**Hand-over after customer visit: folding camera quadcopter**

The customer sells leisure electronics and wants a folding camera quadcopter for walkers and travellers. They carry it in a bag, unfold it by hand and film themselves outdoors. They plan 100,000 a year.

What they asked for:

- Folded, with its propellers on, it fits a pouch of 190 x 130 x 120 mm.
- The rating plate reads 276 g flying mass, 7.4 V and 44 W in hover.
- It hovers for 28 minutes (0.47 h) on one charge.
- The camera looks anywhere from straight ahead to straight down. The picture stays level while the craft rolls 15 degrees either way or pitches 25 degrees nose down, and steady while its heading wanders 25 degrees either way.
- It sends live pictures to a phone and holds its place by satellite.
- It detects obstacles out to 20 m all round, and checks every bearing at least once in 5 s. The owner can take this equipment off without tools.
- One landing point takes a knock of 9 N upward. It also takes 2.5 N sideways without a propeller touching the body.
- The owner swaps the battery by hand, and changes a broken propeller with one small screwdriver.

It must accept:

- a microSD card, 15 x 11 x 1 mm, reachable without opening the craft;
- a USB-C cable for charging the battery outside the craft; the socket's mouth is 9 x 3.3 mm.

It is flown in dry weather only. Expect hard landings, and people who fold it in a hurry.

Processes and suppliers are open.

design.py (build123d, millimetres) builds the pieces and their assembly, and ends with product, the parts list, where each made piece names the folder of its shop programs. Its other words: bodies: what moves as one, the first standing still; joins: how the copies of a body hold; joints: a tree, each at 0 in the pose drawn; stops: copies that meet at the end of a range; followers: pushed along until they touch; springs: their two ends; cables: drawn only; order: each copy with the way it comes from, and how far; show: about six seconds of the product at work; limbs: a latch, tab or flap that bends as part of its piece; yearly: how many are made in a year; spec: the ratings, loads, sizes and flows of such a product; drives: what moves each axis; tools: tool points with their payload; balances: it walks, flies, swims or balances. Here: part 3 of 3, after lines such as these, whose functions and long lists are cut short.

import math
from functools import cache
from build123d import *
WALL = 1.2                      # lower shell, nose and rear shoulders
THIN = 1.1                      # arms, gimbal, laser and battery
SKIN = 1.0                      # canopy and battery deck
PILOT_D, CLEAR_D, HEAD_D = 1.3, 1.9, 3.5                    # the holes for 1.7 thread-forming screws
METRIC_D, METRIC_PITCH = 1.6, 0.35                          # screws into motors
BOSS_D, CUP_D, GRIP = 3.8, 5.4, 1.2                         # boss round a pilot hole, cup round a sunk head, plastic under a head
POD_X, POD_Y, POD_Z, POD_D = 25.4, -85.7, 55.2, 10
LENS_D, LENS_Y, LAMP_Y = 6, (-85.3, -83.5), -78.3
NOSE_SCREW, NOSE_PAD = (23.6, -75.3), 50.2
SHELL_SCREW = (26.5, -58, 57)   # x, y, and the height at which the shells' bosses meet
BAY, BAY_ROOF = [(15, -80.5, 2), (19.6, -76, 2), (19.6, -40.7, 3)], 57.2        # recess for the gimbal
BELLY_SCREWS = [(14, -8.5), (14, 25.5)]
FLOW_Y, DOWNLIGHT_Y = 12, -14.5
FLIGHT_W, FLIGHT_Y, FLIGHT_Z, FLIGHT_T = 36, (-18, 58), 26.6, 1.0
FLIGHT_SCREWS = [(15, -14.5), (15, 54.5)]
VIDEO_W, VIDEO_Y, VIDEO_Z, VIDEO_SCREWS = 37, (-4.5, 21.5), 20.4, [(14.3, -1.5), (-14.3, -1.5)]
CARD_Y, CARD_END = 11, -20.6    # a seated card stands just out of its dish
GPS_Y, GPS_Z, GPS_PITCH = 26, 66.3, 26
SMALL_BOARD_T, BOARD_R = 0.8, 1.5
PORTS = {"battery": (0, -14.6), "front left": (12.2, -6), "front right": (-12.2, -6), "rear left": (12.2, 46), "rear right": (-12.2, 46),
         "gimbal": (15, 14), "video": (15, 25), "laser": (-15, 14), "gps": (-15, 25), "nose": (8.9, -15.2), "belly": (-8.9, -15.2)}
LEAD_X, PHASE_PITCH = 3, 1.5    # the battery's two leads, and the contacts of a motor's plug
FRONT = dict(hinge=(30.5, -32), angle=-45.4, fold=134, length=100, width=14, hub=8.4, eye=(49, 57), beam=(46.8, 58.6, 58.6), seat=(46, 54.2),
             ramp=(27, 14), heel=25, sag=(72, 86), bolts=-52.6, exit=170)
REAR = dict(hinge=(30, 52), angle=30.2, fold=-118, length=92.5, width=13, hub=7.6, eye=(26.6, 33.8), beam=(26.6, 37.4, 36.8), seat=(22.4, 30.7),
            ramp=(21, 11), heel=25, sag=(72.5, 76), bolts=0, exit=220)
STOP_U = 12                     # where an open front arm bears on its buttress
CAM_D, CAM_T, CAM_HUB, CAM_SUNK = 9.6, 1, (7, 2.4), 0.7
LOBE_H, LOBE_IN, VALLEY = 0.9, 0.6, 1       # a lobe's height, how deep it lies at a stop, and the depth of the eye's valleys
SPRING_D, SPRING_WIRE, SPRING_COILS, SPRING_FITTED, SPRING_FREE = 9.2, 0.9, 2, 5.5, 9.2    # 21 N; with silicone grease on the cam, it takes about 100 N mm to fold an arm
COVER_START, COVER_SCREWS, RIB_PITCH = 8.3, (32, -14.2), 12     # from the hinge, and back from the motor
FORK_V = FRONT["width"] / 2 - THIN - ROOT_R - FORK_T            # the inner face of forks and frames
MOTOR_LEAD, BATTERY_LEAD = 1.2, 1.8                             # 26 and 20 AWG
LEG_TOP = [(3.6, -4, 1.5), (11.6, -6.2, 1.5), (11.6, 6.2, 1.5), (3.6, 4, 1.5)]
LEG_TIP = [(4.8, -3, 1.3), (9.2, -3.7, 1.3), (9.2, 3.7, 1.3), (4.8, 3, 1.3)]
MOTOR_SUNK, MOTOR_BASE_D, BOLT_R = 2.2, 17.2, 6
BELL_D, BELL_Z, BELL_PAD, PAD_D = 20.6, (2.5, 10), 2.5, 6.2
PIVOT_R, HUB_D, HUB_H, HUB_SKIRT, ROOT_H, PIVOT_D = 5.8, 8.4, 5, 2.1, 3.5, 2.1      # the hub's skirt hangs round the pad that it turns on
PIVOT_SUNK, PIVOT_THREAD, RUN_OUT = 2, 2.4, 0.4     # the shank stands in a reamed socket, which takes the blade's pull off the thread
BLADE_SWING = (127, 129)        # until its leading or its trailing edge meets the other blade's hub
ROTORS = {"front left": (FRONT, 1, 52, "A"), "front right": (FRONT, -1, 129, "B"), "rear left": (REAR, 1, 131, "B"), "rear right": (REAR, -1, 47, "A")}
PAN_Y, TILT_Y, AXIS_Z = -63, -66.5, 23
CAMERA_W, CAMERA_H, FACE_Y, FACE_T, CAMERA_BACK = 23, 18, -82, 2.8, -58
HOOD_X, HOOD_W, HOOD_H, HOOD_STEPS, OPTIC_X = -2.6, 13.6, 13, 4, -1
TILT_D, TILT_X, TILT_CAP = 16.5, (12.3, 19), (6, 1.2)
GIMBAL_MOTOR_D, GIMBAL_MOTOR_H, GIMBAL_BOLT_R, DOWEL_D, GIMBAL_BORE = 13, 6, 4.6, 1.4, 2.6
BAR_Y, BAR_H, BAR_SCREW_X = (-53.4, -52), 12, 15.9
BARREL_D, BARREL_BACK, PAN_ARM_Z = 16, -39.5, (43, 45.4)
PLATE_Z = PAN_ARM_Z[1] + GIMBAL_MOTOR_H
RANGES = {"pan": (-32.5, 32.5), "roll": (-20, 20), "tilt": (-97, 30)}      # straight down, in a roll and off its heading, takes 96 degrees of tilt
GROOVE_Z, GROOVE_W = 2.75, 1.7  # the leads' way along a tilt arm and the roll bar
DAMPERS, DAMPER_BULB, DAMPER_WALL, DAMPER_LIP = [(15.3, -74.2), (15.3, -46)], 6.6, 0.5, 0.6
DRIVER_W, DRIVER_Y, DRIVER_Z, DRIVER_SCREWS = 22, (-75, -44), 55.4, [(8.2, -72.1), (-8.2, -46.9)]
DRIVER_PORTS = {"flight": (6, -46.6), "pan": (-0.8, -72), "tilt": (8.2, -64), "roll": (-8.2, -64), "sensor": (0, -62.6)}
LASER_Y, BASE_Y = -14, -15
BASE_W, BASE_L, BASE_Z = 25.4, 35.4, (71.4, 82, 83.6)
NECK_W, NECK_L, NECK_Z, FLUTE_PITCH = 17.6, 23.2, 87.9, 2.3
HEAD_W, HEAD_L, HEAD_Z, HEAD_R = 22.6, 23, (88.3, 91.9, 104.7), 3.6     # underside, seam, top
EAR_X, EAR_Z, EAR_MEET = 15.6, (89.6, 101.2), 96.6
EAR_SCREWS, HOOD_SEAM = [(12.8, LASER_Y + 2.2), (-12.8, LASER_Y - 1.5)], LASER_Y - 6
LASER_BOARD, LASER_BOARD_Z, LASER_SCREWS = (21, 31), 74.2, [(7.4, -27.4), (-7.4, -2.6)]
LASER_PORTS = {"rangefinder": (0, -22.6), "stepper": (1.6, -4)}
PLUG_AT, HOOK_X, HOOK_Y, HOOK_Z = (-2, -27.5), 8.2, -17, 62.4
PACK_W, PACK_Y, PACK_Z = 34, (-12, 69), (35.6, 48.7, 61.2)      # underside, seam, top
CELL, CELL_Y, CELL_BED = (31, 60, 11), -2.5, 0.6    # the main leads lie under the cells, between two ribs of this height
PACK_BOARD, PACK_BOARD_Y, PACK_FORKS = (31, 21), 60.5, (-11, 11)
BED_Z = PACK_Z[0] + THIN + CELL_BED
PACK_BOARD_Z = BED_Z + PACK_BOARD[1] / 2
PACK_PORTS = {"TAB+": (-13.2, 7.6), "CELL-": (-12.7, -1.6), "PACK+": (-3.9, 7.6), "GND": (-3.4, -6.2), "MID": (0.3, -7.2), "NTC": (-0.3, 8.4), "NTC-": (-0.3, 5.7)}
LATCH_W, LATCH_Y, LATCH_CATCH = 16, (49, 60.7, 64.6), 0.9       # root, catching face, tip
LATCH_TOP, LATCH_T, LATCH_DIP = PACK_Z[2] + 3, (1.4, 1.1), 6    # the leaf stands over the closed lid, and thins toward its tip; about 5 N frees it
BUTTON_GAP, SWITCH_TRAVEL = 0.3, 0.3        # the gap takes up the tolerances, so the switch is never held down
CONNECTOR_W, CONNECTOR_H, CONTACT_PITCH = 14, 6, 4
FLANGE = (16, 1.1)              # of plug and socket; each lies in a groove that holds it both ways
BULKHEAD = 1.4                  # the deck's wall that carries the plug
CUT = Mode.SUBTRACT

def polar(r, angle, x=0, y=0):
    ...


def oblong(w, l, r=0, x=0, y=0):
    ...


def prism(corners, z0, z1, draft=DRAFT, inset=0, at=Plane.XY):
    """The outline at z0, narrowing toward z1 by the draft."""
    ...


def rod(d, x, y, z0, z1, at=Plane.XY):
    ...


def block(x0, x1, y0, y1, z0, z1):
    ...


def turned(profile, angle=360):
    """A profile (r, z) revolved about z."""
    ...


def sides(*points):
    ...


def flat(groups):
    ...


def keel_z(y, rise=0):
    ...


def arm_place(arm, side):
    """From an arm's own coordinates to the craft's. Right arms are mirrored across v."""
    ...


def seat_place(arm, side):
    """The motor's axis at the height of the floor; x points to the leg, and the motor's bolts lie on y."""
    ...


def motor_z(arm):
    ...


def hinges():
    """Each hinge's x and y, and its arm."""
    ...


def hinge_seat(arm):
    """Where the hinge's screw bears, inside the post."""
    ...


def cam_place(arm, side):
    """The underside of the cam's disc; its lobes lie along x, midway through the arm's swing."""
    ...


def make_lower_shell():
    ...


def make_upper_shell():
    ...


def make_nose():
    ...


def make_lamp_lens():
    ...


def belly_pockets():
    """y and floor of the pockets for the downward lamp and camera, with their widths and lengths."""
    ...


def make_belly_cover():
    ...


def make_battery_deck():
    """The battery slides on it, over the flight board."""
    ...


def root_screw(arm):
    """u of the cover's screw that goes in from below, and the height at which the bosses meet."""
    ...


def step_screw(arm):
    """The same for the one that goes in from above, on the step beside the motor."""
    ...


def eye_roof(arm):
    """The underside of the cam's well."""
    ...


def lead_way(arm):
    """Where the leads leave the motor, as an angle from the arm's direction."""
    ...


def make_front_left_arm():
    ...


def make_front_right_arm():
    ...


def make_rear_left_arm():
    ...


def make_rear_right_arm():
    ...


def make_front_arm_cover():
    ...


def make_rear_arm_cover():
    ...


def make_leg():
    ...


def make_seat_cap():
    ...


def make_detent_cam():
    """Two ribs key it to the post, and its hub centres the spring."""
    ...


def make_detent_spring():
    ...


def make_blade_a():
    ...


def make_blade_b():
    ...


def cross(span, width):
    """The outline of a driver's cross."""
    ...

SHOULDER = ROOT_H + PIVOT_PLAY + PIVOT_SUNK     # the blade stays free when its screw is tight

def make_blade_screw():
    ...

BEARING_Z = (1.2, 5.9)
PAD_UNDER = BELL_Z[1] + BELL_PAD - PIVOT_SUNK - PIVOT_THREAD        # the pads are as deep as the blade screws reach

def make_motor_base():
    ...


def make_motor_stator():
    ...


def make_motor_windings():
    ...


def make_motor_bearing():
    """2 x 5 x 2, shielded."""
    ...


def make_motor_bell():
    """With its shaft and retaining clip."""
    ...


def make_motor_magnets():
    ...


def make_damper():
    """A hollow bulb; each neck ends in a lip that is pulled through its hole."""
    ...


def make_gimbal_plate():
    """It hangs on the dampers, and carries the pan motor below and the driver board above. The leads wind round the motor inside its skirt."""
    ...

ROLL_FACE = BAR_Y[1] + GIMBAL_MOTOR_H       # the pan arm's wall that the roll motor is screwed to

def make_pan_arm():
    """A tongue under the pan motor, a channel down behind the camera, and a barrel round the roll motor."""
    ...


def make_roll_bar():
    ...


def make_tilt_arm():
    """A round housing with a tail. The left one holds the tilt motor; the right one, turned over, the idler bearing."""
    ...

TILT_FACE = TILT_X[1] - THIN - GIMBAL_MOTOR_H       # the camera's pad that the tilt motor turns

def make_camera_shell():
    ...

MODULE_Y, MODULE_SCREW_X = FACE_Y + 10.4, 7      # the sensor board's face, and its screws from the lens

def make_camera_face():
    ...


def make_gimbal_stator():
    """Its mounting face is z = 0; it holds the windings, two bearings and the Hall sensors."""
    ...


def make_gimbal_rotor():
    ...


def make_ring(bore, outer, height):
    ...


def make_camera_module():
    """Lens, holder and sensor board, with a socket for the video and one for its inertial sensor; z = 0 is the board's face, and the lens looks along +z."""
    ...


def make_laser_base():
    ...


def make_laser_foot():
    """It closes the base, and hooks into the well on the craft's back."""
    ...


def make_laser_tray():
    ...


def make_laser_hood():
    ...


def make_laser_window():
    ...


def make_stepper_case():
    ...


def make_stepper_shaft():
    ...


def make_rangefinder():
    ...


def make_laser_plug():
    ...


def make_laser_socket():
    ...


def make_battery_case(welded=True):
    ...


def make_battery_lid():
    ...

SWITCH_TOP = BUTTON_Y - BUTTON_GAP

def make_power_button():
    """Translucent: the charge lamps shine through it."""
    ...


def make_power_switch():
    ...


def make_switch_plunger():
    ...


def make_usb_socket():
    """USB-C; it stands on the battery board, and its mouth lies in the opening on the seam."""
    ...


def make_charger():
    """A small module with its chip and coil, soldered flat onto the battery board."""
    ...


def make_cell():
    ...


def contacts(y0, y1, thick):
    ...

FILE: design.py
def make_pack_socket():
    w, h, front, flange = CONNECTOR_W / 2, CONNECTOR_H / 2, PACK_Y[0], PACK_Y[0] + THIN + 0.08
    with BuildPart() as socket:
        add([block(-w, w, front, front + 7, PACK_Z[1] - h, PACK_Z[1] + h), block(-FLANGE[0] / 2, FLANGE[0] / 2, flange, flange + FLANGE[1], PACK_Z[1] - h, PACK_Z[1] + h)])
        add(contacts(front - 1, front + 5.5, 0.64), mode=CUT)
    return socket.part


def make_deck_plug():
    w, h, front = CONNECTOR_W / 2, CONNECTOR_H / 2, PACK_Y[0] - 0.1
    with BuildPart() as plug:
        add([block(-w, w, front - 4.5, front, PACK_Z[1] - h, PACK_Z[1] + h), *contacts(front, front + 5, 0.6)])
        add(block(-FLANGE[0] / 2, FLANGE[0] / 2, front - BULKHEAD - FLANGE[1], front - BULKHEAD, PACK_Z[1] - h, PACK_Z[1] + h))
    return plug.part


# ---- Boards and modules

def bare_board(w, l, thickness, holes):
    """Centred on its origin, with its underside at z = 0."""
    with BuildPart() as board:
        with BuildSketch():
            RectangleRounded(w, l, BOARD_R)
            for x, y, d in holes:
                with Locations((x, y)):
                    Circle(d / 2, mode=CUT)
        extrude(amount=thickness)
    return board.part


FLIGHT_MID, DRIVER_MID = sum(FLIGHT_Y) / 2, sum(DRIVER_Y) / 2

FLIGHT_SHAPE = (FLIGHT_W, FLIGHT_Y[1] - FLIGHT_Y[0], FLIGHT_T, [(x, y - FLIGHT_MID, CLEAR_D) for x, y in sides(*FLIGHT_SCREWS)])
DRIVER_SHAPE = (DRIVER_W, DRIVER_Y[1] - DRIVER_Y[0], SMALL_BOARD_T, [(x, y - DRIVER_MID, CLEAR_D) for x, y in DRIVER_SCREWS])
LASER_SHAPE = (*LASER_BOARD, SMALL_BOARD_T, [(x, y - BASE_Y, CLEAR_D) for x, y in LASER_SCREWS])
PACK_SHAPE = (*PACK_BOARD, SMALL_BOARD_T, [])


def make_flight_board():
    return bare_board(*FLIGHT_SHAPE)


def make_gimbal_board():
    return bare_board(*DRIVER_SHAPE)


def make_laser_board():
    return bare_board(*LASER_SHAPE)


def make_battery_board():
    return bare_board(*PACK_SHAPE)


def make_video_module():
    """Wi-Fi camera board with its processor under a finned heat spreader, a microSD socket and a ribbon socket."""
    top = VIDEO_Z + SMALL_BOARD_T
    with BuildPart() as module:
        add(prism(oblong(VIDEO_W, VIDEO_Y[1] - VIDEO_Y[0], 1.5, 0, sum(VIDEO_Y) / 2), VIDEO_Z, top, 0))
        add([block(-VIDEO_W / 2, -3, CARD_Y - 7, CARD_Y + 7, top, top + 1.8), block(-1, 15, 0, 14, top, top + 1.8), block(-8, 4, VIDEO_Y[0], VIDEO_Y[0] + 3, top, top + 1.6)])
        add([block(-1 + 2.5 * k, 2.5 * k, 0, 14, top + 1.8, top + 3.4) for k in range(7)])
        add([block(-VIDEO_W / 2 - 1, CARD_END + 15, CARD_Y - 5.6, CARD_Y + 5.6, top + 0.45, top + 1.55), *(rod(CLEAR_D, x, y, VIDEO_Z - 1, top + 1) for x, y in VIDEO_SCREWS)], mode=CUT)
    return module.part


def make_gps_module():
    with BuildPart() as module:
        add([prism(oblong(22, GPS_PITCH + 5, 2, 0, GPS_Y), GPS_Z, GPS_Z + 1, 0), prism(oblong(18, 18, 1.5, 0, GPS_Y), GPS_Z + 1, GPS_Z + 5, 0),
             block(-7, 7, GPS_Y - 7, GPS_Y + 7, GPS_Z - 1.6, GPS_Z)])
        add([rod(CLEAR_D, 0, GPS_Y + k * GPS_PITCH / 2, GPS_Z - 1, GPS_Z + 2) for k in (1, -1)], mode=CUT)
    return module.part


def make_flow_camera():
    y, floor, w, l = belly_pockets()[1]
    with BuildPart() as camera:
        add([prism(oblong(w, l, 0, 0, y), floor, floor + 3, 0), rod(4, 0, y, floor - 1, floor)])
    return camera.part


def make_downlight():
    y, floor, w, l = belly_pockets()[0]
    with BuildPart() as lamp:
        add([prism(oblong(w, l, 0, 0, y), floor, floor + 1.6, 0), prism(oblong(8.8, 4.3, 1, 0, y), floor - 1, floor, 0)])
    return lamp.part


def make_antenna():
    """A printed dipole strip with its solder lug; it is stuck on by its face x = 0."""
    with BuildPart() as antenna:
        add([block(0, 0.5, -1.6, 1.6, 0, 26), block(0.5, 1.5, -1, 1, 22, 25)])
    return antenna.part


# ---- Standard parts

def make_screw(d, length, pointed):
    """A cross-recessed pan head; its origin is under the head."""
    tip = (0.15, 0.8 * d) if pointed else (d / 2 - 0.2, 0.2)
    head = 1.41 if pointed else 1.3
    with BuildPart() as screw:
        add(turned([(0, -length), (tip[0], -length), (d / 2, tip[1] - length), (d / 2, 0), (1.6, 0), (1.6, head / 2), (1.05, head), (0, head)]))
        add(prism(cross(1.8, 0.45), head - 0.8, head + 1, 0), mode=CUT)
    return screw.part


def make_led():
    with BuildPart() as led:
        add([turned([(0, 0), (1.9, 0), (1.9, 1), (1.5, 1), (1.5, 5.16, 1.45), (0, 5.16)]), block(-1.5, -1, -0.25, 0.25, -4, 0), block(1, 1.5, -0.25, 0.25, -4, 0)])
    return led.part


def make_idler_pin():
    with BuildPart() as pin:
        add(turned([(0, 0), (0.6, 0), (0.75, 0.15), (0.75, 7.85), (0.6, 8), (0, 8)]))
    return pin.part


# ---- Places

UP, DOWN, AHEAD, ASTERN, LEFT, RIGHT = (0, 0, 1), (0, 0, -1), (0, -1, 0), (0, 1, 0), (1, 0, 0), (-1, 0, 0)
SEATS = [seat_place(arm, side) for arm, side, _, _ in ROTORS.values()]
STATORS = [seat * Pos(0, 0, motor_z(arm)) for seat, (arm, *_) in zip(SEATS, ROTORS.values())]
BELLS = [Pos(stator.position) * Rot(0, 0, angle) for stator, (_, _, angle, _) in zip(STATORS, ROTORS.values())]
PIVOTS = [bell * Rot(0, 0, turn) * Pos(PIVOT_R, 0, BELL_Z[1] + BELL_PAD) for bell in BELLS for turn in (0, 180)]
HANDS = [hand for *_, hand in ROTORS.values() for _ in range(2)]
CAMS = [cam_place(arm, side) for arm, side, _, _ in ROTORS.values()]
GIMBAL_MOTORS = [Location(Plane(at, x, z)) for at, x, z in (((0, PAN_Y, PLATE_Z), LEFT, DOWN), ((0, ROLL_FACE, AXIS_Z), LEFT, AHEAD), ((TILT_X[1] - THIN, TILT_Y, AXIS_Z), ASTERN, RIGHT))]
IDLER = Location(Plane((-TILT_X[1] + THIN - 1.1, TILT_Y, AXIS_Z), ASTERN, LEFT))
LEG_LEAN = math.degrees(math.atan((LEG_TIP[0][0] - LEG_TOP[0][0] - 0.1) / (FRONT["seat"][0] - 1.5)))
ANTENNA = Pos(LEG_TIP[0][0] + THIN, 0, 3) * Rot(0, -LEG_LEAN, 0) * Pos(0, 0, 11)


def driven(points, way):
    """Screws with their heads' seats at these points, pointing that way."""
    return [Location(Plane(p, z_dir=-Vector(way))) for p in points]


def spot(place, *point):
    return tuple((place * Pos(*point)).position)


# Each group of screws: its standard size, and where its copies sit
SCREWS = {
    "Hinge screw": ("TAPPING 1.7x10", driven([(x, y, hinge_seat(arm)) for x, y, arm in hinges()], UP)),
    "Shell screw": ("TAPPING 1.7x5", driven([(x, y, z - GRIP) for x, y, z in sides(SHELL_SCREW)], UP)),
    "Nose screw": ("TAPPING 1.7x4.5", driven([(x, y, NOSE_PAD - 1) for x, y in sides(NOSE_SCREW)], UP)),
    "Belly screw": ("TAPPING 1.7x5", driven([(x, y, keel_z(y, -1.1)) for x, y in sides(*BELLY_SCREWS)], UP)),
    "Deck screw": ("TAPPING 1.7x6", driven([(x, y, FLIGHT_Z + FLIGHT_T + GRIP) for x, y in sides(*FLIGHT_SCREWS)], DOWN)),
    "Video screw": ("TAPPING 1.7x4.5", driven([(x, y, VIDEO_Z + SMALL_BOARD_T) for x, y in VIDEO_SCREWS], DOWN)),
    "GPS screw": ("TAPPING 1.7x5", driven([(0, GPS_Y + k * GPS_PITCH / 2, GPS_Z) for k in (1, -1)], UP)),
    "Cover screw": ("TAPPING 1.7x5", driven([spot(arm_place(arm, side), u, 0, z - GRIP) for arm, side, _, _ in ROTORS.values() for u, z in [root_screw(arm)]], UP)),
    "Step screw": ("TAPPING 1.7x5", driven([spot(arm_place(arm, side), u, 0, z + GRIP) for arm, side, _, _ in ROTORS.values() for u, z in [step_screw(arm)]], DOWN)),
    "Motor screw": ("ISO7045 M1.6x4", driven([spot(stator, 0, y, -THIN - GRIP) for stator in STATORS for y in (BOLT_R, -BOLT_R)], UP)),
    "Gimbal motor screw": ("ISO7045 M1.6x3", driven(sides((GIMBAL_BOLT_R, PAN_Y, PLATE_Z + WALL)), DOWN) + driven(sides((GIMBAL_BOLT_R, ROLL_FACE + 1.4, AXIS_Z)), AHEAD)
                           + driven(sides((GIMBAL_BOLT_R, BAR_Y[0], AXIS_Z)), ASTERN)),
    "Pan arm screw": ("ISO7045 M1.6x4", driven(sides((GIMBAL_BOLT_R, PAN_Y, PAN_ARM_Z[0])), UP)),
    "Tilt arm screw": ("TAPPING 1.7x5", driven(sides((BAR_SCREW_X, BAR_Y[1], AXIS_Z)), AHEAD)),
    "Camera screw": ("TAPPING 1.7x4.5", driven([(OPTIC_X + k * MODULE_SCREW_X, MODULE_Y + 0.8, AXIS_Z) for k in (1, -1)], AHEAD)),
    "Gimbal board screw": ("TAPPING 1.7x4.5", driven([(x, y, DRIVER_Z + SMALL_BOARD_T) for x, y in DRIVER_SCREWS], DOWN)),
    "Laser foot screw": ("TAPPING 1.7x6", driven([(x, y, LASER_BOARD_Z - GRIP) for x, y in LASER_SCREWS], UP)),
    "Laser hood screw": ("TAPPING 1.7x5", driven([(x, y, EAR_MEET + GRIP) for x, y in EAR_SCREWS], DOWN)),
}


def screws(name):
    size, places = SCREWS[name]
    d, length = map(float, size.split()[1].lstrip("M").split("x"))
    screw = make_screw(d, length, size.startswith("TAPPING"))
    return [place * screw for place in places]


def copies(piece, places):
    return [place * piece for place in places]


if __name__ == "__main__":
    here = Location()
    tilt_arm, turned_over = make_tilt_arm(), Pos(0, 0, 2 * AXIS_Z) * Rot(0, 180, 0)
    facing_ahead = lambda x, y, z: Location(Plane((x, y, z), LEFT, AHEAD))
    assembly = Compound(children=[
        here * make_lower_shell(),  # Lower shell-1
        here * make_upper_shell(),  # Upper shell-1
        here * make_nose(),  # Nose-1
        *copies(make_lamp_lens(), [facing_ahead(*p) for p in sides((POD_X, LENS_Y[1], POD_Z))]),  # Lamp lens
        *copies(make_led(), [facing_ahead(*p) for p in sides((POD_X, LAMP_Y, POD_Z))]),  # Lamp
        here * make_belly_cover(),  # Belly cover-1
        here * make_flow_camera(),  # Downward camera-1
        here * make_downlight(),  # Downward lamp-1
        here * make_video_module(),  # Video module-1
        Pos(0, FLIGHT_MID, FLIGHT_Z) * make_flight_board(),  # Flight board-1
        here * make_battery_deck(),  # Battery deck-1
        here * make_deck_plug(),  # Deck plug-1
        here * make_gps_module(),  # GPS module-1
        here * make_laser_socket(),  # Laser socket-1
        arm_place(FRONT, 1) * make_front_left_arm(),  # Front left arm-1
        arm_place(FRONT, -1) * make_front_right_arm(),  # Front right arm-1
        arm_place(REAR, 1) * make_rear_left_arm(),  # Rear left arm-1
        arm_place(REAR, -1) * make_rear_right_arm(),  # Rear right arm-1
        *copies(make_front_arm_cover(), [arm_place(FRONT, side) for side in (1, -1)]),  # Front arm cover
        *copies(make_rear_arm_cover(), [arm_place(REAR, side) for side in (1, -1)]),  # Rear arm cover
        *copies(make_leg(), SEATS[:2]),  # Leg
        *copies(make_antenna(), [seat * ANTENNA for seat in SEATS[:2]]),  # Antenna
        *copies(make_seat_cap(), SEATS[2:]),  # Seat cap
        *copies(make_detent_cam(), CAMS),  # Detent cam
        *copies(make_detent_spring(), [place * Pos(0, 0, CAM_T) for place in CAMS]),  # Detent spring
        *copies(make_motor_base(), STATORS),  # Motor base
        *copies(make_motor_stator(), STATORS),  # Motor stator
        *copies(make_motor_windings(), STATORS),  # Motor windings
        *copies(make_motor_bearing(), [place * Pos(0, 0, z) for place in STATORS for z in BEARING_Z]),  # Motor bearing
        *copies(make_motor_bell(), BELLS),  # Motor bell
        *copies(make_motor_magnets(), BELLS),  # Motor magnets
        *copies(make_blade_a(), [place for place, hand in zip(PIVOTS, HANDS) if hand == "A"]),  # Blade A
        *copies(make_blade_b(), [place for place, hand in zip(PIVOTS, HANDS) if hand == "B"]),  # Blade B
        *copies(make_blade_screw(), [place * Pos(0, 0, SHOULDER - PIVOT_SUNK) for place in PIVOTS]),  # Blade screw
        *copies(make_damper(), [Pos(x, y, (BAY_ROOF + PLATE_Z + WALL) / 2) for x, y in sides(*DAMPERS)]),  # Damper
        here * make_gimbal_plate(),  # Gimbal plate-1
        Pos(0, DRIVER_MID, DRIVER_Z) * make_gimbal_board(),  # Gimbal board-1
        *copies(make_gimbal_stator(), GIMBAL_MOTORS),  # Gimbal stator
        *copies(make_gimbal_rotor(), GIMBAL_MOTORS),  # Gimbal rotor
        here * make_pan_arm(),  # Pan arm-1
        here * make_roll_bar(),  # Roll bar-1
        *copies(tilt_arm, [here, turned_over]),  # Tilt arm
        IDLER * make_ring(2.9, 4, 2),  # Idler outer ring-1
        IDLER * make_ring(1.5, 2.86, 2),  # Idler inner ring-1
        IDLER * Pos(0, 0, 0.2) * make_idler_pin(),  # Idler pin-1
        here * make_camera_shell(),  # Camera shell-1
        here * make_camera_face(),  # Camera face-1
        facing_ahead(OPTIC_X, MODULE_Y, AXIS_Z) * make_camera_module(),  # Camera module-1
        here * make_laser_base(),  # Laser base-1
        here * make_laser_foot(),  # Laser foot-1
        Pos(0, BASE_Y, LASER_BOARD_Z) * make_laser_board(),  # Laser board-1
        here * make_laser_plug(),  # Laser plug-1
        here * make_stepper_case(),  # Stepper case-1
        here * make_stepper_shaft(),  # Stepper shaft-1
        here * make_laser_tray(),  # Laser tray-1
        here * make_laser_hood(),  # Laser hood-1
        here * make_laser_window(),  # Laser window-1
        here * make_rangefinder(),  # Rangefinder-1
        here * make_battery_case(),  # Battery case-1
        here * make_battery_lid(),  # Battery lid-1
        *copies(make_cell(), [Pos(0, CELL_Y, BED_Z + k * CELL[2]) for k in range(2)]),  # Cell
        Location(Plane((0, PACK_BOARD_Y, PACK_BOARD_Z), RIGHT, ASTERN)) * make_battery_board(),  # Battery board-1
        here * make_power_switch(),  # Power switch-1
        here * make_usb_socket(),  # USB socket-1
        here * make_charger(),  # Charger-1
        here * make_switch_plunger(),  # Switch plunger-1
        here * make_power_button(),  # Power button-1
        here * make_pack_socket(),  # Battery socket-1
        *screws("Hinge screw"),  # Hinge screw
        *screws("Shell screw"),  # Shell screw
        *screws("Nose screw"),  # Nose screw
        *screws("Belly screw"),  # Belly screw
        *screws("Deck screw"),  # Deck screw
        *screws("Video screw"),  # Video screw
        *screws("GPS screw"),  # GPS screw
        *screws("Cover screw"),  # Cover screw
        *screws("Step screw"),  # Step screw
        *screws("Motor screw"),  # Motor screw
        *screws("Gimbal motor screw"),  # Gimbal motor screw
        *screws("Pan arm screw"),  # Pan arm screw
        *screws("Tilt arm screw"),  # Tilt arm screw
        *screws("Camera screw"),  # Camera screw
        *screws("Gimbal board screw"),  # Gimbal board screw
        *screws("Laser foot screw"),  # Laser foot screw
        *screws("Laser hood screw"),  # Laser hood screw
    ])


# ---- The product

GREY, BLACK, CHARCOAL = "#666b73 paint", "#1c1c1e plastic", "#3b3c3f plastic"
MOTOR = "brushless outrunner motor 1504, 1500 KV, 7.4 V 25 W"       # 8,000 rpm and 1.45 N on these blades; hover is 5,900 rpm
GIMBAL_MOTOR = "hollow-shaft brushless gimbal motor 1103 with Hall angle sensors, 5 V 1 W"
STEPPER = "micro geared stepper motor 10 mm, 1:30, hollow D shaft with a plugged 4-core lead through it, home sensor, 5 V 0.5 W"
SWITCH = "tact switch 6 x 6 x 4.3 with its return dome, 12 V 50 mA"
IDLER_BEARING = "ball bearing 681XZZ, 1.5 x 4 x 2"


def made(finish, material="ABS", **more):
    return {"material": material, "finish": finish, **more}


def unit(name, material, finish, grams, **more):
    return {"bought": name, "material": material, "finish": finish, "grams": grams, **more}


def tapped(points, z0, z1):
    return [{"male": False, "d": METRIC_D, "pitch": METRIC_PITCH, "from": [x, y, z0], "to": [x, y, z1]} for x, y in points]


def each(name, *numbers):
    """Copies by number; all of a group of screws if none is given."""
    return [f"{name}-{n}" for n in numbers or range(1, len(SCREWS[name][1]) + 1)]


def single(*names):
    return [f"{name}-1" for name in names]


def put(what, way=None, travel=30):
    return {"put": [what] if isinstance(what, str) else what, **({"from": way, "travel": travel} if way else {})}


def cable(d, finish, *runs):
    """Runs are (body, points); the cable passes each point in the direction from the one before to the one after."""
    way = [(body, Vector(p)) for body, points in runs for p in points]
    heading = lambda k: ((way[k][1] - way[k - 1][1]).normalized() if k else Vector()) + ((way[k + 1][1] - way[k][1]).normalized() if k + 1 < len(way) else Vector())
    return {"d": d, "finish": finish, "through": [[body, tuple(p), tuple(heading(k).normalized())] for k, (body, p) in enumerate(way)]}


def cores(d, apart, colours, *runs):
    """Leads side by side, each so far from the one before."""
    shift = lambda k: Vector(apart) * (k - (len(colours) - 1) / 2)
    return [cable(d, f"{colour} rubber", *((body, [Vector(p) + shift(k) for p in points]) for body, points in runs)) for k, colour in enumerate(colours)]


def port(name, rise=0, x=0, y=0):
    return PORTS[name][0] + x, PORTS[name][1] + y, FLIGHT_Z + FLIGHT_T + rise


pieces = {
    **{name: made(GREY) for name in ("Lower shell", "Upper shell", "Nose", "Belly cover", "Rear left arm", "Rear right arm",
                                     "Rear arm cover", "Seat cap")},
    **{name: made(GREY, "PA6-GF30") for name in ("Front left arm", "Front right arm", "Front arm cover", "Leg")},       # they take the landing's knock
    **{name: made(BLACK) for name in ("Battery deck", "Gimbal plate", "Pan arm", "Roll bar", "Tilt arm", "Camera shell", "Camera face")},
    **{name: made(CHARCOAL) for name in ("Laser base", "Laser foot", "Laser tray", "Laser hood", "Battery lid")},
    "Battery case": made(CHARCOAL, set=True),
    **{name: made("#4f5052 plastic", "PA6-GF30") for name in ("Blade A", "Blade B")},
    **{name: made("green", "FR4") for name in ("Flight board", "Gimbal board", "Laser board", "Battery board")},
    "Lamp lens": made("white plastic", "PC"),
    "Laser window": made("#0b0b10 plastic", "PC"),      # dark, and clear to infrared
    "Power button": made("#8d9095 plastic", "PC"),
    "Damper": made("black rubber", "silicone"),
    "Detent cam": made("white plastic", "acetal (POM)"),
    "Detent spring": made("steel", "spring steel"),
    "Blade screw": made("nickel", "bolt steel 23MnB4", threads=[{"male": True, "d": METRIC_D, "pitch": METRIC_PITCH, "from": [0, 0, -SHOULDER - METRIC_PITCH], "to": [0, 0, -SHOULDER - PIVOT_THREAD]}]),
}
for name, piece in pieces.items():
    piece["folder"] = name.lower().replace(" ", "_")
pieces |= {
    **{name: {"bought": size} for name, (size, _) in SCREWS.items()},
    "Lamp": {"bought": "LED 3", "finish": "clear"},
    "Idler pin": {"bought": "ISO2338 1.5x8"},
    "Idler outer ring": unit(IDLER_BEARING, "steel", "steel", 0.08),
    "Idler inner ring": unit(IDLER_BEARING, "steel", "steel", 0.05),
    "Motor base": unit(MOTOR, "aluminium", "black anodised", 1.1, threads=tapped([(0, BOLT_R), (0, -BOLT_R)], 0, 2)),
    "Motor stator": unit(MOTOR, "electrical steel", "#9aa05a paint", 2),
    "Motor windings": unit(MOTOR, "copper", "#c9a648 paint", 2),
    "Motor bearing": unit(MOTOR, "steel", "steel", 0.2),
    "Motor bell": unit(MOTOR, "aluminium and steel", "aluminium", 3.4, threads=tapped(sides((PIVOT_R, 0)), BELL_Z[1] + BELL_PAD - PIVOT_SUNK - RUN_OUT, PAD_UNDER)),
    "Motor magnets": unit(MOTOR, "NdFeB", "nickel", 1.8),
    "Gimbal stator": unit(GIMBAL_MOTOR, "aluminium and copper", "black anodised", 1.9, threads=tapped(sides((GIMBAL_BOLT_R, 0)), 0, 2)),
    "Gimbal rotor": unit(GIMBAL_MOTOR, "aluminium and steel", "black anodised", 1.6, threads=tapped(sides((GIMBAL_BOLT_R, 0)), GIMBAL_MOTOR_H, 4.15)),
    "Camera module": unit("camera module 2048 x 1080, 110 degree lens, with inertial sensor, 3.3 V 0.5 W", "glass and plastic", "#15171f plastic", 2.6),
    "Downward camera": unit("optical flow camera module 1280 x 720, 3.3 V 0.2 W", "glass and plastic", "black plastic", 0.5),
    "Downward lamp": unit("white LED lamp module, 5 V 0.3 W", "plastic", "white plastic", 0.3),
    "Video module": unit("5 GHz Wi-Fi video and 2.4 GHz control module with heat spreader and microSD socket, 5 V 2 W", "FR4 and aluminium", "#1d3f73 plastic", 6.5),
    "GPS module": unit("GPS receiver module with patch antenna and compass, 5 V 0.2 W", "FR4 and ceramic", "#c9a58a plastic", 8),
    "Antenna": unit("printed dipole antenna 2.4 / 5 GHz", "FR4", "black plastic", 0.3),
    "Stepper case": unit(STEPPER, "steel", "steel", 4.4),
    "Stepper shaft": unit(STEPPER, "steel", "steel", 0.4),
    "Rangefinder": unit("time-of-flight laser rangefinder module 20 m, class 1, 5 V 0.4 W", "plastic and glass", "black plastic", 4),
    "Laser plug": unit("pin header 4-way, 2 mm pitch, 2 A", "brass and nylon", "black plastic", 0.2),
    "Laser socket": unit("wire socket 4-way, 2 mm pitch, 2 A", "brass and nylon", "black plastic", 0.2),
    # the middle blade, meant for the pack's data, is not wired
    "Deck plug": unit("blade battery plug 3-way, 4 mm pitch, 20 A", "brass and nylon", "black plastic", 1),
    "Battery socket": unit("blade battery socket 3-way, 4 mm pitch, 20 A", "brass and nylon", "black plastic", 1.2),
    "Cell": unit("lithium polymer pouch cell 113160, 3.7 V 3000 mAh, 5 C, with thermistor", "lithium polymer", "aluminium", 41),
    "Power switch": unit(SWITCH, "plastic", "black plastic", 0.15),
    "Switch plunger": unit(SWITCH, "plastic", "black plastic", 0.05),
    "USB socket": unit("USB-C socket, 5 V 3 A", "steel and nylon", "steel", 0.4),
    "Charger": unit("boost charger module for two lithium cells in series, with balancing, 5 V 2 A", "FR4 and copper", "black plastic", 0.7),
}

bodies = {
    "hull": single("Lower shell", "Upper shell"),
    "pan arm": [*single("Pan arm", "Gimbal rotor"), "Gimbal stator-2", *each("Pan arm screw"), *each("Gimbal motor screw", 3, 4)],
    "yoke": [*single("Roll bar", "Idler outer ring"), *each("Tilt arm", 1, 2), "Gimbal rotor-2", "Gimbal stator-3", *each("Gimbal motor screw", 5, 6), *each("Tilt arm screw")],
    "camera": [*single("Camera shell", "Camera face", "Camera module", "Idler pin", "Idler inner ring"), "Gimbal rotor-3", *each("Camera screw")],
    "laser head": [*single("Laser tray", "Laser hood", "Laser window", "Rangefinder", "Stepper shaft"), *each("Laser hood screw")],
    "battery": [*single("Battery case", "Battery lid", "Battery board", "Power switch", "USB socket", "Charger", "Battery socket"), *each("Cell", 1, 2)],
    "button": single("Power button"),
    "plunger": single("Switch plunger"),
}
joints = [
    {"name": "pan", "type": "hinge", "on": "hull", "moves": "pan arm", "at": (0, PAN_Y, PLATE_Z - 3), "axis": UP, "range": RANGES["pan"]},
    {"name": "roll", "type": "hinge", "on": "pan arm", "moves": "yoke", "at": (0, ROLL_FACE - 3, AXIS_Z), "axis": ASTERN, "range": RANGES["roll"]},
    {"name": "tilt", "type": "hinge", "on": "yoke", "moves": "camera", "at": (TILT_FACE + 3, TILT_Y, AXIS_Z), "axis": RIGHT, "range": RANGES["tilt"]},
    {"name": "laser", "type": "hinge", "on": "hull", "moves": "laser head", "at": (0, LASER_Y, NECK_Z - 3), "axis": UP, "range": [-180, 180]},
    {"name": "battery", "type": "slide", "on": "hull", "moves": "battery", "at": (0, 25, PACK_Z[1]), "axis": ASTERN, "range": [0, 82], "comes_out": True,
     "after": {"latch": LATCH_DIP}, "holds_by": single("Battery lid", "Upper shell")},
    *({"name": name, "type": "slide", "on": "battery", "moves": name, "at": (0, y, PACK_Z[1]), "axis": AHEAD, "range": [0, travel]}
      for name, y, travel in (("button", PACK_Y[1] - 1, BUTTON_GAP + SWITCH_TRAVEL), ("plunger", SWITCH_TOP - 2, SWITCH_TRAVEL))),
]
drives = [{"joint": joint, "by": [f"Gimbal stator-{n}", f"Gimbal rotor-{n}"], "rated": 0.0014, "peak": 0.002, "speed": 120} for n, joint in enumerate(("pan", "roll", "tilt"), 1)]
drives.append({"joint": "laser", "by": single("Stepper case", "Stepper shaft"), "rated": 0.005, "peak": 0.008, "speed": 180})
stops, followers, springs, arm_groups, blade_copies, cables = [], [], [], [], [], []
stowed, folded = {}, {}

for n, (name, (arm, side, angle, hand)) in enumerate(ROTORS.items(), 1):
    pair, front, place = (2 * n - 1, 2 * n), arm is FRONT, arm_place(arm, side)
    beam = f"{name.capitalize()} arm-1"
    cover, foot = (f"Front arm cover-{n}", f"Leg-{n}") if front else (f"Rear arm cover-{n - 2}", f"Seat cap-{n - 2}")
    fixed = [f"Motor base-{n}", f"Motor stator-{n}", f"Motor windings-{n}", *each("Motor bearing", *pair)]
    turning = [f"Motor bell-{n}", f"Motor magnets-{n}"]
    blades = each(f"Blade {hand}", *((1, 2) if front else (3, 4)))
    blade_copies += blades
    bodies[f"{name} arm"] = [beam, cover, foot, *fixed, f"Cover screw-{n}", f"Step screw-{n}", *each("Motor screw", *pair), *([f"Antenna-{n}"] if front else [])]
    bodies[f"{name} cam"] = [f"Detent cam-{n}"]
    bodies[f"{name} rotor"] = [*turning, *each("Blade screw", *pair)]

    # stowed, the blades lie back along the arm, toed away from the hull
    heading = arm["angle"] if side > 0 else 180 - arm["angle"]
    toe = side * math.copysign(13, arm["fold"])
    stow = {f"{name} rotor": (heading + toe + 90 - angle + 180) % 360 - 180, f"{name} blade 1": 90, f"{name} blade 2": -90}
    stowed |= stow
    folded[f"{name} fold"] = abs(arm["fold"])
    joints += [{"name": f"{name} fold", "type": "hinge", "on": "hull", "moves": f"{name} arm", "at": spot(place, 0, 0, sum(arm["eye"]) / 2),
                "axis": UP if side * arm["fold"] > 0 else DOWN, "range": [0, abs(arm["fold"])], "after": stow, "holds_by": [f"Detent cam-{n}", beam]},
               {"name": f"{name} detent", "type": "slide", "on": "hull", "moves": f"{name} cam", "at": spot(CAMS[n - 1], 0, 0, CAM_HUB[1] / 2), "axis": UP, "range": [0, LOBE_IN + 0.1]},
               {"name": f"{name} rotor", "type": "hinge", "on": f"{name} arm", "moves": f"{name} rotor", "at": spot(STATORS[n - 1], 0, 0, 5), "axis": UP}]
    for k, (blade, pivot) in enumerate(zip(blades, PIVOTS[2 * n - 2:]), 1):
        bodies[f"{name} blade {k}"] = [blade]
        joints.append({"name": f"{name} blade {k}", "type": "hinge", "on": f"{name} rotor", "moves": f"{name} blade {k}", "at": spot(pivot, 0, 0, ROOT_H / 2), "axis": UP,
                       "range": [-BLADE_SWING[hand == "A"], BLADE_SWING[hand != "A"]], "holds_by": "load"})      # flung out as the rotor turns
    drives.append({"joint": f"{name} rotor", "by": [f"Motor stator-{n}", f"Motor bell-{n}"], "rated": 0.019, "peak": 0.03, "speed": 48000})
    stops += [{"joint": f"{name} fold", "at": at, "between": [beam, "Lower shell-1"]} for at in (0, abs(arm["fold"]))]
    followers.append({"joint": f"{name} detent", "between": [f"Detent cam-{n}", beam], "toward": -1})
    springs.append({"copy": f"Detent spring-{n}", "from": [f"{name} cam", spot(CAMS[n - 1], 0, 0, CAM_T)], "to": ["hull", spot(CAMS[n - 1], 0, 0, CAM_T + SPRING_FITTED)]})
    if front:
        arm_groups.append({"group": f"{name} leg", "steps": [put(foot), put(f"Antenna-{n}", UP, 40)]})
    arm_groups.append({"group": f"{name} arm", "steps": [
        put(beam), put(fixed + turning, UP), put(cover, DOWN), put(f"Cover screw-{n}", DOWN), put(f"Step screw-{n}", UP), put(f"@{name} leg" if front else foot, DOWN),
        put(each("Motor screw", *pair), DOWN, 55)]})

    # the motor's three leads, one above the other, and in the front arms an antenna's coax under them; their bow in the hull pays out as the arm folds
    end, wall, low, mid, floor = arm["length"], arm["width"] / 2 - THIN - 0.8, eye_roof(arm) - 2, arm["beam"][0] + (4.8 if front else 4.2), motor_z(arm)
    on_arm = lambda points, rise=0: (f"{name} arm", [spot(place, u, side * v, z + rise) for u, v, z in points])
    on_hull = lambda points, rise=0: ("hull", [(side * x, y, z + rise) for x, y, z in points])
    to_step = [(7.6, 1.4, 2.9), (12, 0.4, 2.4), (16, 0, 1.6), (21, 0, 0.6)] if front else [(7.6, 0.8, 2.9), (12, -0.2, 2.8), (15.5, -0.2, 2), (19.3, -0.2, -0.3), (23, 0, -1.5)]
    rise, spread = polar(MOTOR_LEAD, 0 if front else 70)        # under a rear arm's step they lie nearly side by side
    under_step = lambda k: [(end - u, wall - v + (k - 1) * spread, floor - z + k * rise) for u, v, z in to_step]
    if front:
        lane = FORK_V - 0.8
        along = [*((u, lane, mid) for u in (end - 29, 60, 48, COVER_SCREWS[0])), (24, lane, low + 0.3), (17, lane, low + 0.4), (STOP_U, wall - 0.3, low + 0.5)]
    else:
        along = [(end - 30, wall - 0.3, mid), (48, wall, mid), (COVER_SCREWS[0], wall, mid), (24, wall, low + 0.8), (12, wall, low + 0.5)]
    channel = [*along, (5.5, wall, low + 0.3), *((*polar(wall - 0.2, a), low) for a in range(90, arm["exit"] - 30, 30)),
               (*polar(wall + 0.4, arm["exit"] - 4), low), (*polar(8.2, arm["exit"] + 2), low)]
    x, y, z = port(name.replace("right", "left"), 1)
    inboard = [(22.6, -26.4, 52.8), (19, -31.6, 54.4), (15.4, -30.6, 54), (15.6, -24, 51), (19, -16, 46)] if front else [(24.4, 46.2, 29.6), (22.9, 48.8, 29.8), (22.2, 51, 30), (20.4, 51.9, 30), (18.7, 50.7, 30)]
    for k, colour in enumerate(("red rubber", "black rubber", "yellow rubber"), -1):
        u, v = polar(0.7, lead_way(arm) + 120 * k, *polar(6.6, lead_way(arm), end))
        row = y + k * PHASE_PITCH
        to_plug = [(19.5, row - 2, 40), (19.3, row, 33), (18.5, row, z + 0.9)] if front else [(17.9, row + 1.2, z + 0.6 * (k + 1))]
        cables.append(cable(MOTOR_LEAD, colour, on_arm([(u, v, floor + 2.8), (u, v, floor), (u, v, floor - 1.4), *under_step(k)]), on_arm(channel, MOTOR_LEAD * k),
                            on_hull(inboard, MOTOR_LEAD * k), on_hull([*to_plug, (x + 3.4, row, z)])))
    if front:
        in_leg = [(*polar(r, arm["bolts"], end), z) for r, z in ((6.6, 39), (6.6, 44.6), (6, 47.4), (3, 47.9))] + [(end - 3, 1.6, 47.9), (end - 8, 2.6, 47.7), (end - 12, 3.4, 47.7)]
        cables.append(cable(0.7, "grey rubber", on_arm(in_leg), on_arm(under_step(0)[2:] + channel, -2.15), on_hull(inboard[:4], -2.15),
                            on_hull([(12, -22.2, 40), (11, -20.2, 27), (10, -15, 23.6), (9.2, -7, 23.4), (9, -2.5, VIDEO_Z + SMALL_BOARD_T)])))

for joint in joints:        # the rear arms fold first, out of the legs' way
    if joint["name"].startswith("front") and joint["name"].endswith("fold"):
        rear = joint["name"].replace("front", "rear")
        joint["after"] = {**joint["after"], **{k: v for k, v in stowed.items() if k.startswith(rear[:-4])}, rear: folded[rear]}

# Rotors: one three-phase bridge each on the flight board (VBAT, 3.4 A at 25 W); three leads run through each arm and hinge to a keyed 3.5 A plug; sensorless.
# Gimbal: three bridges on the gimbal board (5 V, 0.2 A each); a bundle of eight cores with phases and Hall signals comes from each motor,
#   and one of four from the camera's inertial sensor. All lie in open grooves and notches with their plugs on, and in a slack loop at each axis.
# Laser: the laser board (5 V through the plug) drives the stepper, and reads the rangefinder by the lead in the stepper's shaft, which has a plug at each end.
# Cameras and antennas go to the video module; it, the GPS and the lamps take 5 V and their signals from the flight board.
# Stop: the power button opens the pack's switch, which cuts all drives; so does pulling the pack.
PAIR, FOUR, FLAT = ("red", "black"), ("red", "black", "white", "yellow"), "#b8742a plastic"

LAMP_WAY = [(POD_X, LAMP_Y + 4, POD_Z), (24.5, -70, 56.5), (21.6, -62, 60), (20, -42, 60.6), (12, -28, 55)]
DRIVER_TOP, LASER_TOP, CELL_END = DRIVER_Z + SMALL_BOARD_T, LASER_BOARD_Z + SMALL_BOARD_T, CELL_Y + CELL[1]
MOTOR_BUNDLE, CAMERA_BUNDLE, STRIP_T = 1.3, 1, 0.3


def pack_port(name, y=PACK_BOARD_Y):
    return -PACK_PORTS[name][0], y, PACK_BOARD_Z + PACK_PORTS[name][1]


def main_lead(side, net, colour):
    """An insulated copper strip, 8 x 0.2. The two lie one on the other under the cells, so that in hover they add only 0.4 uT at the compass."""
    gap, seam = STRIP_T * (1 - side / 2), PACK_Z[1]
    low, (x, _, z) = PACK_Z[0] + THIN + gap, pack_port(net)
    ahead, behind = CELL_Y - 1.5 + gap, CELL_END + 1.5 - gap
    return cable(STRIP_T, colour, ("battery", [(side * CONTACT_PITCH, PACK_Y[0] + 7, seam), (side * 3, ahead, seam - 2), (0, ahead, seam - 6), (0, ahead, low + 1.2), (0, ahead + 1, low + 0.1),
                                               *((0, y, low) for y in (CELL_Y + 1, CELL_Y + 3, CELL_END - 3, CELL_END - 1)), (0, behind - 1, low + 0.1), (0.4, behind, low + 1.2), (x - 0.6, behind, z - 1), pack_port(net)]))


def series_link():
    """A nickel strip, 6 x 0.2, welded from the lower cell's plus tab, which the balance lead taps, to the upper cell's minus tab."""
    x, y, z = pack_port("MID", CELL_END)
    return cable(STRIP_T, "nickel", ("battery", [(x, y, z), (x, y + 0.5, z + 1.5), (x, y + 0.5, z + CELL[2] / 2), (x, y + 0.5, z + CELL[2] - 1.5), (x, y, z + CELL[2])]))


def to_driver(name):
    """Over the gimbal board, and down into a socket."""
    x, y = DRIVER_PORTS[name]
    return [(x - 1.6, y, DRIVER_TOP + 4.4), (x, y, DRIVER_TOP + 2)]


def beside_plate(lane, z):
    """Out of the skirt's notch, and up past the plate's edge."""
    y = PAN_Y + 1.2 * lane
    return [(-10.8, y, z), (-13.2, y, PLATE_Z + 0.2), (-13.5, y, DRIVER_TOP), (-12.4, y, DRIVER_TOP + 3.8)]


def round_pan(r, angle, z, lane):
    """Up through the tongue's notch, and loosely round the pan motor."""
    at = lambda a, height: (*polar(r, a, 0, PAN_Y), height)
    return [("pan arm", [at(angle, PAN_ARM_Z[0] - 0.6), at(angle, PAN_ARM_Z[1]), at(angle - 16, z - 0.4), *(at(a, z) for a in (80, 45, 10))]),
            ("hull", [*(at(a, z) for a in (-50, -85, -120, -150)), *beside_plate(lane, z + 0.2)])]


def over_roll(x, side, z):
    """Along the roll bar from one end, out of its notch, and in a bow toward the pan arm."""
    y = BAR_Y[0] - 0.7
    return [("yoke", [(side * 10.5, y, z), (side * 6, y, z), (x + side * 1.2, y, z + 1.2), (x, y, AXIS_Z + BAR_H / 2 + 1)]), ("pan arm", [(x + 3, y + 1.5, 34.5), (x - 0.5, y + 0.5, 39.5)])]


def round_tilt(x, socket):
    """From a socket of the camera module, out of the window, loosely round the trunnion, and along the idler arm's groove."""
    at = lambda r, a: (x, *polar(r, a, TILT_Y, AXIS_Z))
    return [("camera", [(OPTIC_X, MODULE_Y + 2, AXIS_Z + 4.3 * socket), (-4, TILT_Y, AXIS_Z + 3.6 * socket), (-8, TILT_Y + 3.6, AXIS_Z + 2 + socket), (-11.4, TILT_Y + 4, AXIS_Z + 0.8 + socket),
                        at(4.2, -35), at(4.5, -80), at(4.7, -125)]),
            ("yoke", [at(5.1, -200), at(5.3, -245), at(5.3, -290), (x, TILT_Y + 6, AXIS_Z + GROOVE_Z + 0.2), (x, BAR_Y[0] - 3.2, AXIS_Z + GROOVE_Z)])]


cables += [
    *(cable(BATTERY_LEAD, colour, ("hull", [(k * CONTACT_PITCH, PACK_Y[0] - 4.5, PACK_Z[1]), (k * CONTACT_PITCH, -20.4, 44.5), (k * CONTACT_PITCH, -19.8, 35), (k * 3.2, -16, 31), port("battery", x=k * LEAD_X)]))
      for k, colour in ((1, "red rubber"), (-1, "black rubber"))),
    main_lead(1, "PACK+", "red plastic"), main_lead(-1, "GND", "black plastic"), series_link(),
    *(cable(d, "nickel", ("battery", [pack_port(name, CELL_END), pack_port(name)])) for name, d in (("TAB+", 1.4), ("CELL-", 1.4), ("MID", 0.5), ("NTC", 0.5), ("NTC-", 0.5))),
    *flat(cores(0.5, (0.4, 0, 0.4), PAIR, ("hull", [*((k * x, y, z) for x, y, z in LAMP_WAY), (4 + 5 * k, -24.6, 45), (7.8 + k, -21, 35.4), port("nose", 4.6, 0.8 * k, -1.6), port("nose", 2.3, 0.8 * k)])) for k in (1, -1)),
    *cores(0.5, (0.5, 0, 0), PAIR, ("hull", [(0, DOWNLIGHT_Y, keel_z(DOWNLIGHT_Y, 0.5)), (-1, -15, 19), (-6, -18.4, 24), port("belly", 0.4, y=-4.4), port("belly", 4, y=-2.4), port("belly", 2.3)])),
    *cores(0.5, (0.5, 0, 0), (*FOUR, *PAIR[::-1]), ("hull", [port("gimbal", 2.3), (13, 10, 33), (6.6, 0, 33.4), (1.4, -12, 33.6), (1.4, -19.6, 34), (1.4, -22.6, 42), (3, -28, 56), (5, -40, 61.4), (6, -45.4, 61),
                                             (*DRIVER_PORTS["flight"], DRIVER_TOP + 2)])),
    # the roof's two leads both come down the right side, and are long enough to plug in while the roof lies open there
    *cores(0.5, (0, 0.6, 0), FOUR, ("hull", [port("laser", 2.3), (-17, 13.6, 32.4), (-19.2, 13, 36), (-19.4, 11, 44), (-19.4, 2, 53), (-19, -14, 58), (-17, -24, 60), (-13, -36, 63), (-6, -36, 62.6), (PLUG_AT[0], PLUG_AT[1] - 2, 62.6),
                                             (*PLUG_AT, BASE_Z[0] - SKIN - 5)])),
    *cores(0.5, (0, 0.5, 0), (*FOUR, "green", "blue"), ("hull", [port("gps", 2.3), (-17, 25, 32.4), (-19.2, 26, 36), (-19.2, 30, 43), (-19, 39, 50), (-19, 36, 56), (-18.8, 24, 60), (-16, 24, 64.6), (-7, GPS_Y, GPS_Z - 0.8)])),
    *cores(0.5, (0, 0.5, 0), (*FOUR, *PAIR[::-1]), ("hull", [port("video", 2.3), (16.6, 24, 31.6), (18.8, 22, 29.6), (18.8, 20, 26.2), (17, 14, 24.4), (16.8, 0, 24.2), (12, -3.2, 24.6), (5, -3, 24.4), (3, -3, VIDEO_Z + 2.4)])),
    cable(0.3, FLAT, ("hull", [(0, FLOW_Y - 3, keel_z(FLOW_Y, 2)), (0, 4, 19.2), (2, -4.5, 19), (2, -6.4, 20.6), (2, VIDEO_Y[0], VIDEO_Z + 1.8)])),
    # the video, the inertial sensor, and the tilt, roll and pan motors
    cable(CAMERA_BUNDLE, "black rubber", *round_tilt(-13.4, 1), *over_roll(-1.6, -1, AXIS_Z + GROOVE_Z + 0.5), *round_pan(8.1, 120, 48, 2),
          ("hull", [(-9, -54, 61.6), (-4, -42, 61.6), (-2, -29, 57), (-1.4, -22, 46), (-1.4, -20, 36), (-2, -19.4, 26.5), (-3, -14, 23), (-3, VIDEO_Y[0], VIDEO_Z + 1.8)])),
    cable(CAMERA_BUNDLE, "black rubber", *round_tilt(-14.5, -1), *over_roll(-0.5, -1, AXIS_Z + GROOVE_Z - 0.5), *round_pan(8.1, 130, 49.4, 1), ("hull", to_driver("sensor"))),
    cable(MOTOR_BUNDLE, "black rubber", ("yoke", [(15.8, TILT_Y + 5.9, AXIS_Z + GROOVE_Z), (15.4, BAR_Y[0] - 4.4, AXIS_Z + GROOVE_Z), (13.6, BAR_Y[0] - 1.4, AXIS_Z + GROOVE_Z)]),
          *over_roll(1, 1, AXIS_Z + GROOVE_Z), *round_pan(9.4, 124, 48.4, 0), ("hull", [(-2, PAN_Y - 2.4, DRIVER_TOP + 5.6), *to_driver("tilt")])),
    cable(MOTOR_BUNDLE, "black rubber", ("pan arm", [(0, ROLL_FACE - 1.1, AXIS_Z + GIMBAL_MOTOR_D / 2), (0, ROLL_FACE - 1.1, 33), (-1.5, ROLL_FACE - 2, 38), (-5, ROLL_FACE - 7, 40.4)]),
          *round_pan(9.4, 132, 49.8, -1), ("hull", to_driver("roll"))),
    cable(MOTOR_BUNDLE, "black rubber", ("hull", [(*polar(GIMBAL_MOTOR_D / 2, 200, 0, PAN_Y), PLATE_Z - 1), *beside_plate(-2, PLATE_Z - 1.1), (-8, PAN_Y - 7.4, DRIVER_TOP + 4.6), *to_driver("pan")])),
    *cores(0.5, (0.6, 0, 0), (*FOUR, "green", "blue"), ("hull", [(*LASER_PORTS["stepper"], LASER_TOP + 2), (1, LASER_Y + 8.6, LASER_TOP + 4.4), (0, LASER_Y + 6, LASER_TOP + 3.6)])),
    # a loop at each end lets the rangefinder's lead be plugged before the base is closed and the rangefinder is stuck down
    *cores(0.3, (0.3, 0, 0), FOUR, ("hull", [(*LASER_PORTS["rangefinder"], LASER_TOP + 2), (0, LASER_Y - 10.6, LASER_TOP + 4), (0, LASER_Y - 13.6, LASER_TOP + 4.4), (0, LASER_Y - 12.4, LASER_TOP + 6.4),
                                             (0, LASER_Y - 7.4, LASER_TOP + 6), (0, LASER_Y - 6.2, LASER_TOP + 2.6), (0, LASER_Y - 4.6, LASER_TOP + 1.2), (0, LASER_Y - 1.6, LASER_TOP + 1), (0, LASER_Y, LASER_TOP + 2.6), (0, LASER_Y, LASER_TOP + 4)]),
           ("laser head", [(0, LASER_Y, HEAD_Z[0]), (0, LASER_Y, HEAD_Z[1] - 1.2), (0, LASER_Y + 1.4, HEAD_Z[1] + 0.1), (0, LASER_Y + 3.6, HEAD_Z[1]), (0, LASER_Y + 6, HEAD_Z[1] - 1.8), (0, LASER_Y + 8.5, HEAD_Z[1] - 0.4),
                           (0, LASER_Y + 8.5, HEAD_Z[1] + 4.8)])),
]

# The flight board goes in after all that has a lead to it, and is plugged from above before the deck covers it; the roof's leads are plugged through the deck's gap.
# The deck's plug comes soldered to the flight board by its two leads.
order = [
    *arm_groups,
    {"group": "camera front", "steps": [put("Camera face-1"), put("Camera module-1", ASTERN), put(each("Camera screw"), ASTERN)]},
    {"group": "idler arm", "steps": [put("Tilt arm-2"), put(single("Idler outer ring", "Idler inner ring"), LEFT)]},
    {"group": "camera", "steps": [put("Camera shell-1"), put("Idler pin-1", RIGHT), put("@camera front", AHEAD), put(["Gimbal stator-3", "Gimbal rotor-3"], LEFT),
                                  put("Tilt arm-1", LEFT), put("@idler arm", RIGHT)]},
    {"group": "gimbal", "steps": [
        put("Gimbal plate-1"), put(single("Gimbal stator", "Gimbal rotor"), DOWN), put(each("Gimbal motor screw", 1, 2), UP), put("Pan arm-1", DOWN), put(each("Pan arm screw"), DOWN),
        put(["Gimbal stator-2", "Gimbal rotor-2"], AHEAD), put(each("Gimbal motor screw", 3, 4), ASTERN), put("Roll bar-1", AHEAD), put(each("Gimbal motor screw", 5, 6), AHEAD),
        put("@camera", AHEAD, 40), put(each("Tilt arm screw"), ASTERN), put("Gimbal board-1", UP), put(each("Gimbal board screw"), UP), put(each("Damper", 1, 2, 3, 4), UP)]},
    {"group": "roof", "steps": [put("Upper shell-1"), put("GPS module-1", DOWN, 45), put(each("GPS screw"), DOWN, 45), put("Laser socket-1", DOWN, 45)]},
    {"group": "nose", "steps": [put("Nose-1"), put(each("Lamp lens", 1, 2), AHEAD), put(each("Lamp", 1, 2), ASTERN)]},
    {"group": "belly", "steps": [put("Belly cover-1"), put(single("Downward camera", "Downward lamp"), UP)]},
    {"group": "laser board", "steps": [put("Laser board-1"), put("Laser plug-1", DOWN)]},
    {"group": "laser", "steps": [
        put("Laser base-1"), put(single("Stepper case", "Stepper shaft"), DOWN), put("@laser board", DOWN), put("Laser foot-1", DOWN), put(each("Laser foot screw"), DOWN),
        put("Laser tray-1", UP), put("Rangefinder-1", UP), put("Laser window-1", UP), put("Laser hood-1", UP), put(each("Laser hood screw"), UP)]},
    {"group": "battery board", "steps": [put("Battery board-1"), put(single("Power switch", "Switch plunger", "USB socket", "Charger"), ASTERN)]},
    {"group": "battery", "steps": [put("Battery case-1"), put("Cell-1", UP), put("Cell-2", UP), put("@battery board", UP), put(single("Battery socket", "Power button"), UP), put("Battery lid-1", UP)]},
    put("Lower shell-1"), put("@gimbal", DOWN, 60), put("@belly", DOWN), put(each("Belly screw"), DOWN), put("@nose", AHEAD), put(each("Nose screw"), DOWN, 50),
    put("Video module-1", UP, 50), put(each("Video screw"), UP, 50), *(put(f"@{name} arm", UP, 70) for name in ROTORS),
    put("Flight board-1", UP, 45), put("Battery deck-1", UP, 45), put(each("Deck screw"), UP, 45), put("Deck plug-1", UP),
    put(each("Detent cam", 1, 2, 3, 4), UP), put(each("Detent spring", 1, 2, 3, 4), UP), put("@roof", UP, 50), put(each("Hinge screw") + each("Shell screw"), DOWN, 50),
    put(blade_copies, UP), put(each("Blade screw", *range(1, 9)), UP), put("@laser", UP), put("@battery", ASTERN, 85),
]


def spinning(turns):
    return {f"{name} rotor": (360 if hand == "A" else -360) * turns for name, (*_, hand) in ROTORS.items()}


product = {
    "name": "Folding camera quadcopter",
    "yearly": 100000,
    "pieces": pieces,
    "bodies": bodies,
    "joins": [
        *([f"Lamp lens-{n}", "Nose-1", "glue"] for n in (1, 2)), *([f"Lamp-{n}", "Nose-1", "glue"] for n in (1, 2)),
        # antennas and cells are stuck on with double-sided tape
        *([f"Antenna-{n}", f"Leg-{n}", "glue"] for n in (1, 2)), ["Cell-1", "Battery case-1", "glue"], ["Cell-2", "Cell-1", "glue"],
        ["Laser foot-1", "Upper shell-1", "snap"],
        # the pin's m6 tolerance gives the grip; both are drawn at their nominal size
        ["Idler inner ring-1", "Idler pin-1", "press"],
        *([f"Damper-{n}", holder, "snap"] for n in range(1, 5) for holder in single("Lower shell", "Gimbal plate")),
        *([f"{a}-1", f"{b}-1", how] for a, b, how in (
            ("Downward camera", "Belly cover", "glue"), ("Downward lamp", "Belly cover", "glue"), ("Deck plug", "Battery deck", "glue"), ("Laser socket", "Upper shell", "glue"),
            ("Camera face", "Camera shell", "glue"), ("Idler pin", "Camera shell", "glue"), ("Laser plug", "Laser board", "solder"),
            ("Stepper case", "Laser base", "glue"), ("Laser tray", "Stepper shaft", "glue"), ("Rangefinder", "Laser tray", "glue"), ("Laser window", "Laser hood", "glue"),
            ("Battery lid", "Battery case", "weld"), ("Battery board", "Battery case", "glue"), ("Power switch", "Battery board", "solder"),
            ("USB socket", "Battery board", "solder"), ("Charger", "Battery board", "solder"))),
        ["Idler outer ring-1", "Tilt arm-2", "glue"], ["Gimbal stator-3", "Tilt arm-1", "glue"], ["Gimbal rotor-3", "Camera shell-1", "glue"],
    ],
    "joints": joints,
    "stops": stops + [{"joint": "battery", "at": 0, "between": single("Battery socket", "Deck plug")}],
    "followers": followers + [{"joint": "plunger", "between": single("Switch plunger", "Power button"), "toward": -1}],
    "springs": springs,
    "limbs": [{"name": "latch", "of": "Battery lid-1", "box": [[-LATCH_W / 2 - 0.4, LATCH_Y[0], PACK_Z[2] + 0.8], [LATCH_W / 2 + 0.4, LATCH_Y[2] + 0.4, LATCH_TOP + 2]],
               "at": (0, LATCH_Y[0], LATCH_TOP - LATCH_T[0] / 2), "axis": RIGHT, "range": [0, LATCH_DIP]}],
    "drives": drives,
    "tools": [{"on": "Camera face-1", "at": (OPTIC_X, FACE_Y, AXIS_Z), "payload_kg": 0}],
    "balances": True,
    "cables": cables,
    "order": order,
    "show": [
        {"move": {**spinning(3), "tilt": -90, "laser": 180}, "seconds": 1.2, "steady": True},
        {"move": {**spinning(6), "tilt": 20, "pan": 30, "roll": 15, "laser": 0}, "seconds": 1.2, "steady": True},
        {"move": {**spinning(9), "tilt": -30, "pan": -30, "roll": -15, "laser": -120}, "seconds": 1.2, "steady": True},
        {"move": {**{k: v + stowed[k] for k, v in spinning(10).items()}, "tilt": 0, "pan": 0, "roll": 0, "laser": 0}, "seconds": 0.8},
        {"move": {k: v for k, v in stowed.items() if "blade" in k}, "seconds": 0.6},
        {"move": {k: v for k, v in folded.items() if "rear" in k}, "seconds": 0.8},
        {"move": {k: v for k, v in folded.items() if "front" in k}, "seconds": 0.8},
    ],
    "spec": {"grams": 276, "volts": 7.4, "watts": 44, "run_hours": 0.47, "loads": [{"on": "Leg-1", "newtons": 9, "way": UP, "at": spot(SEATS[0], 7, 0, 0.5)}]},
}
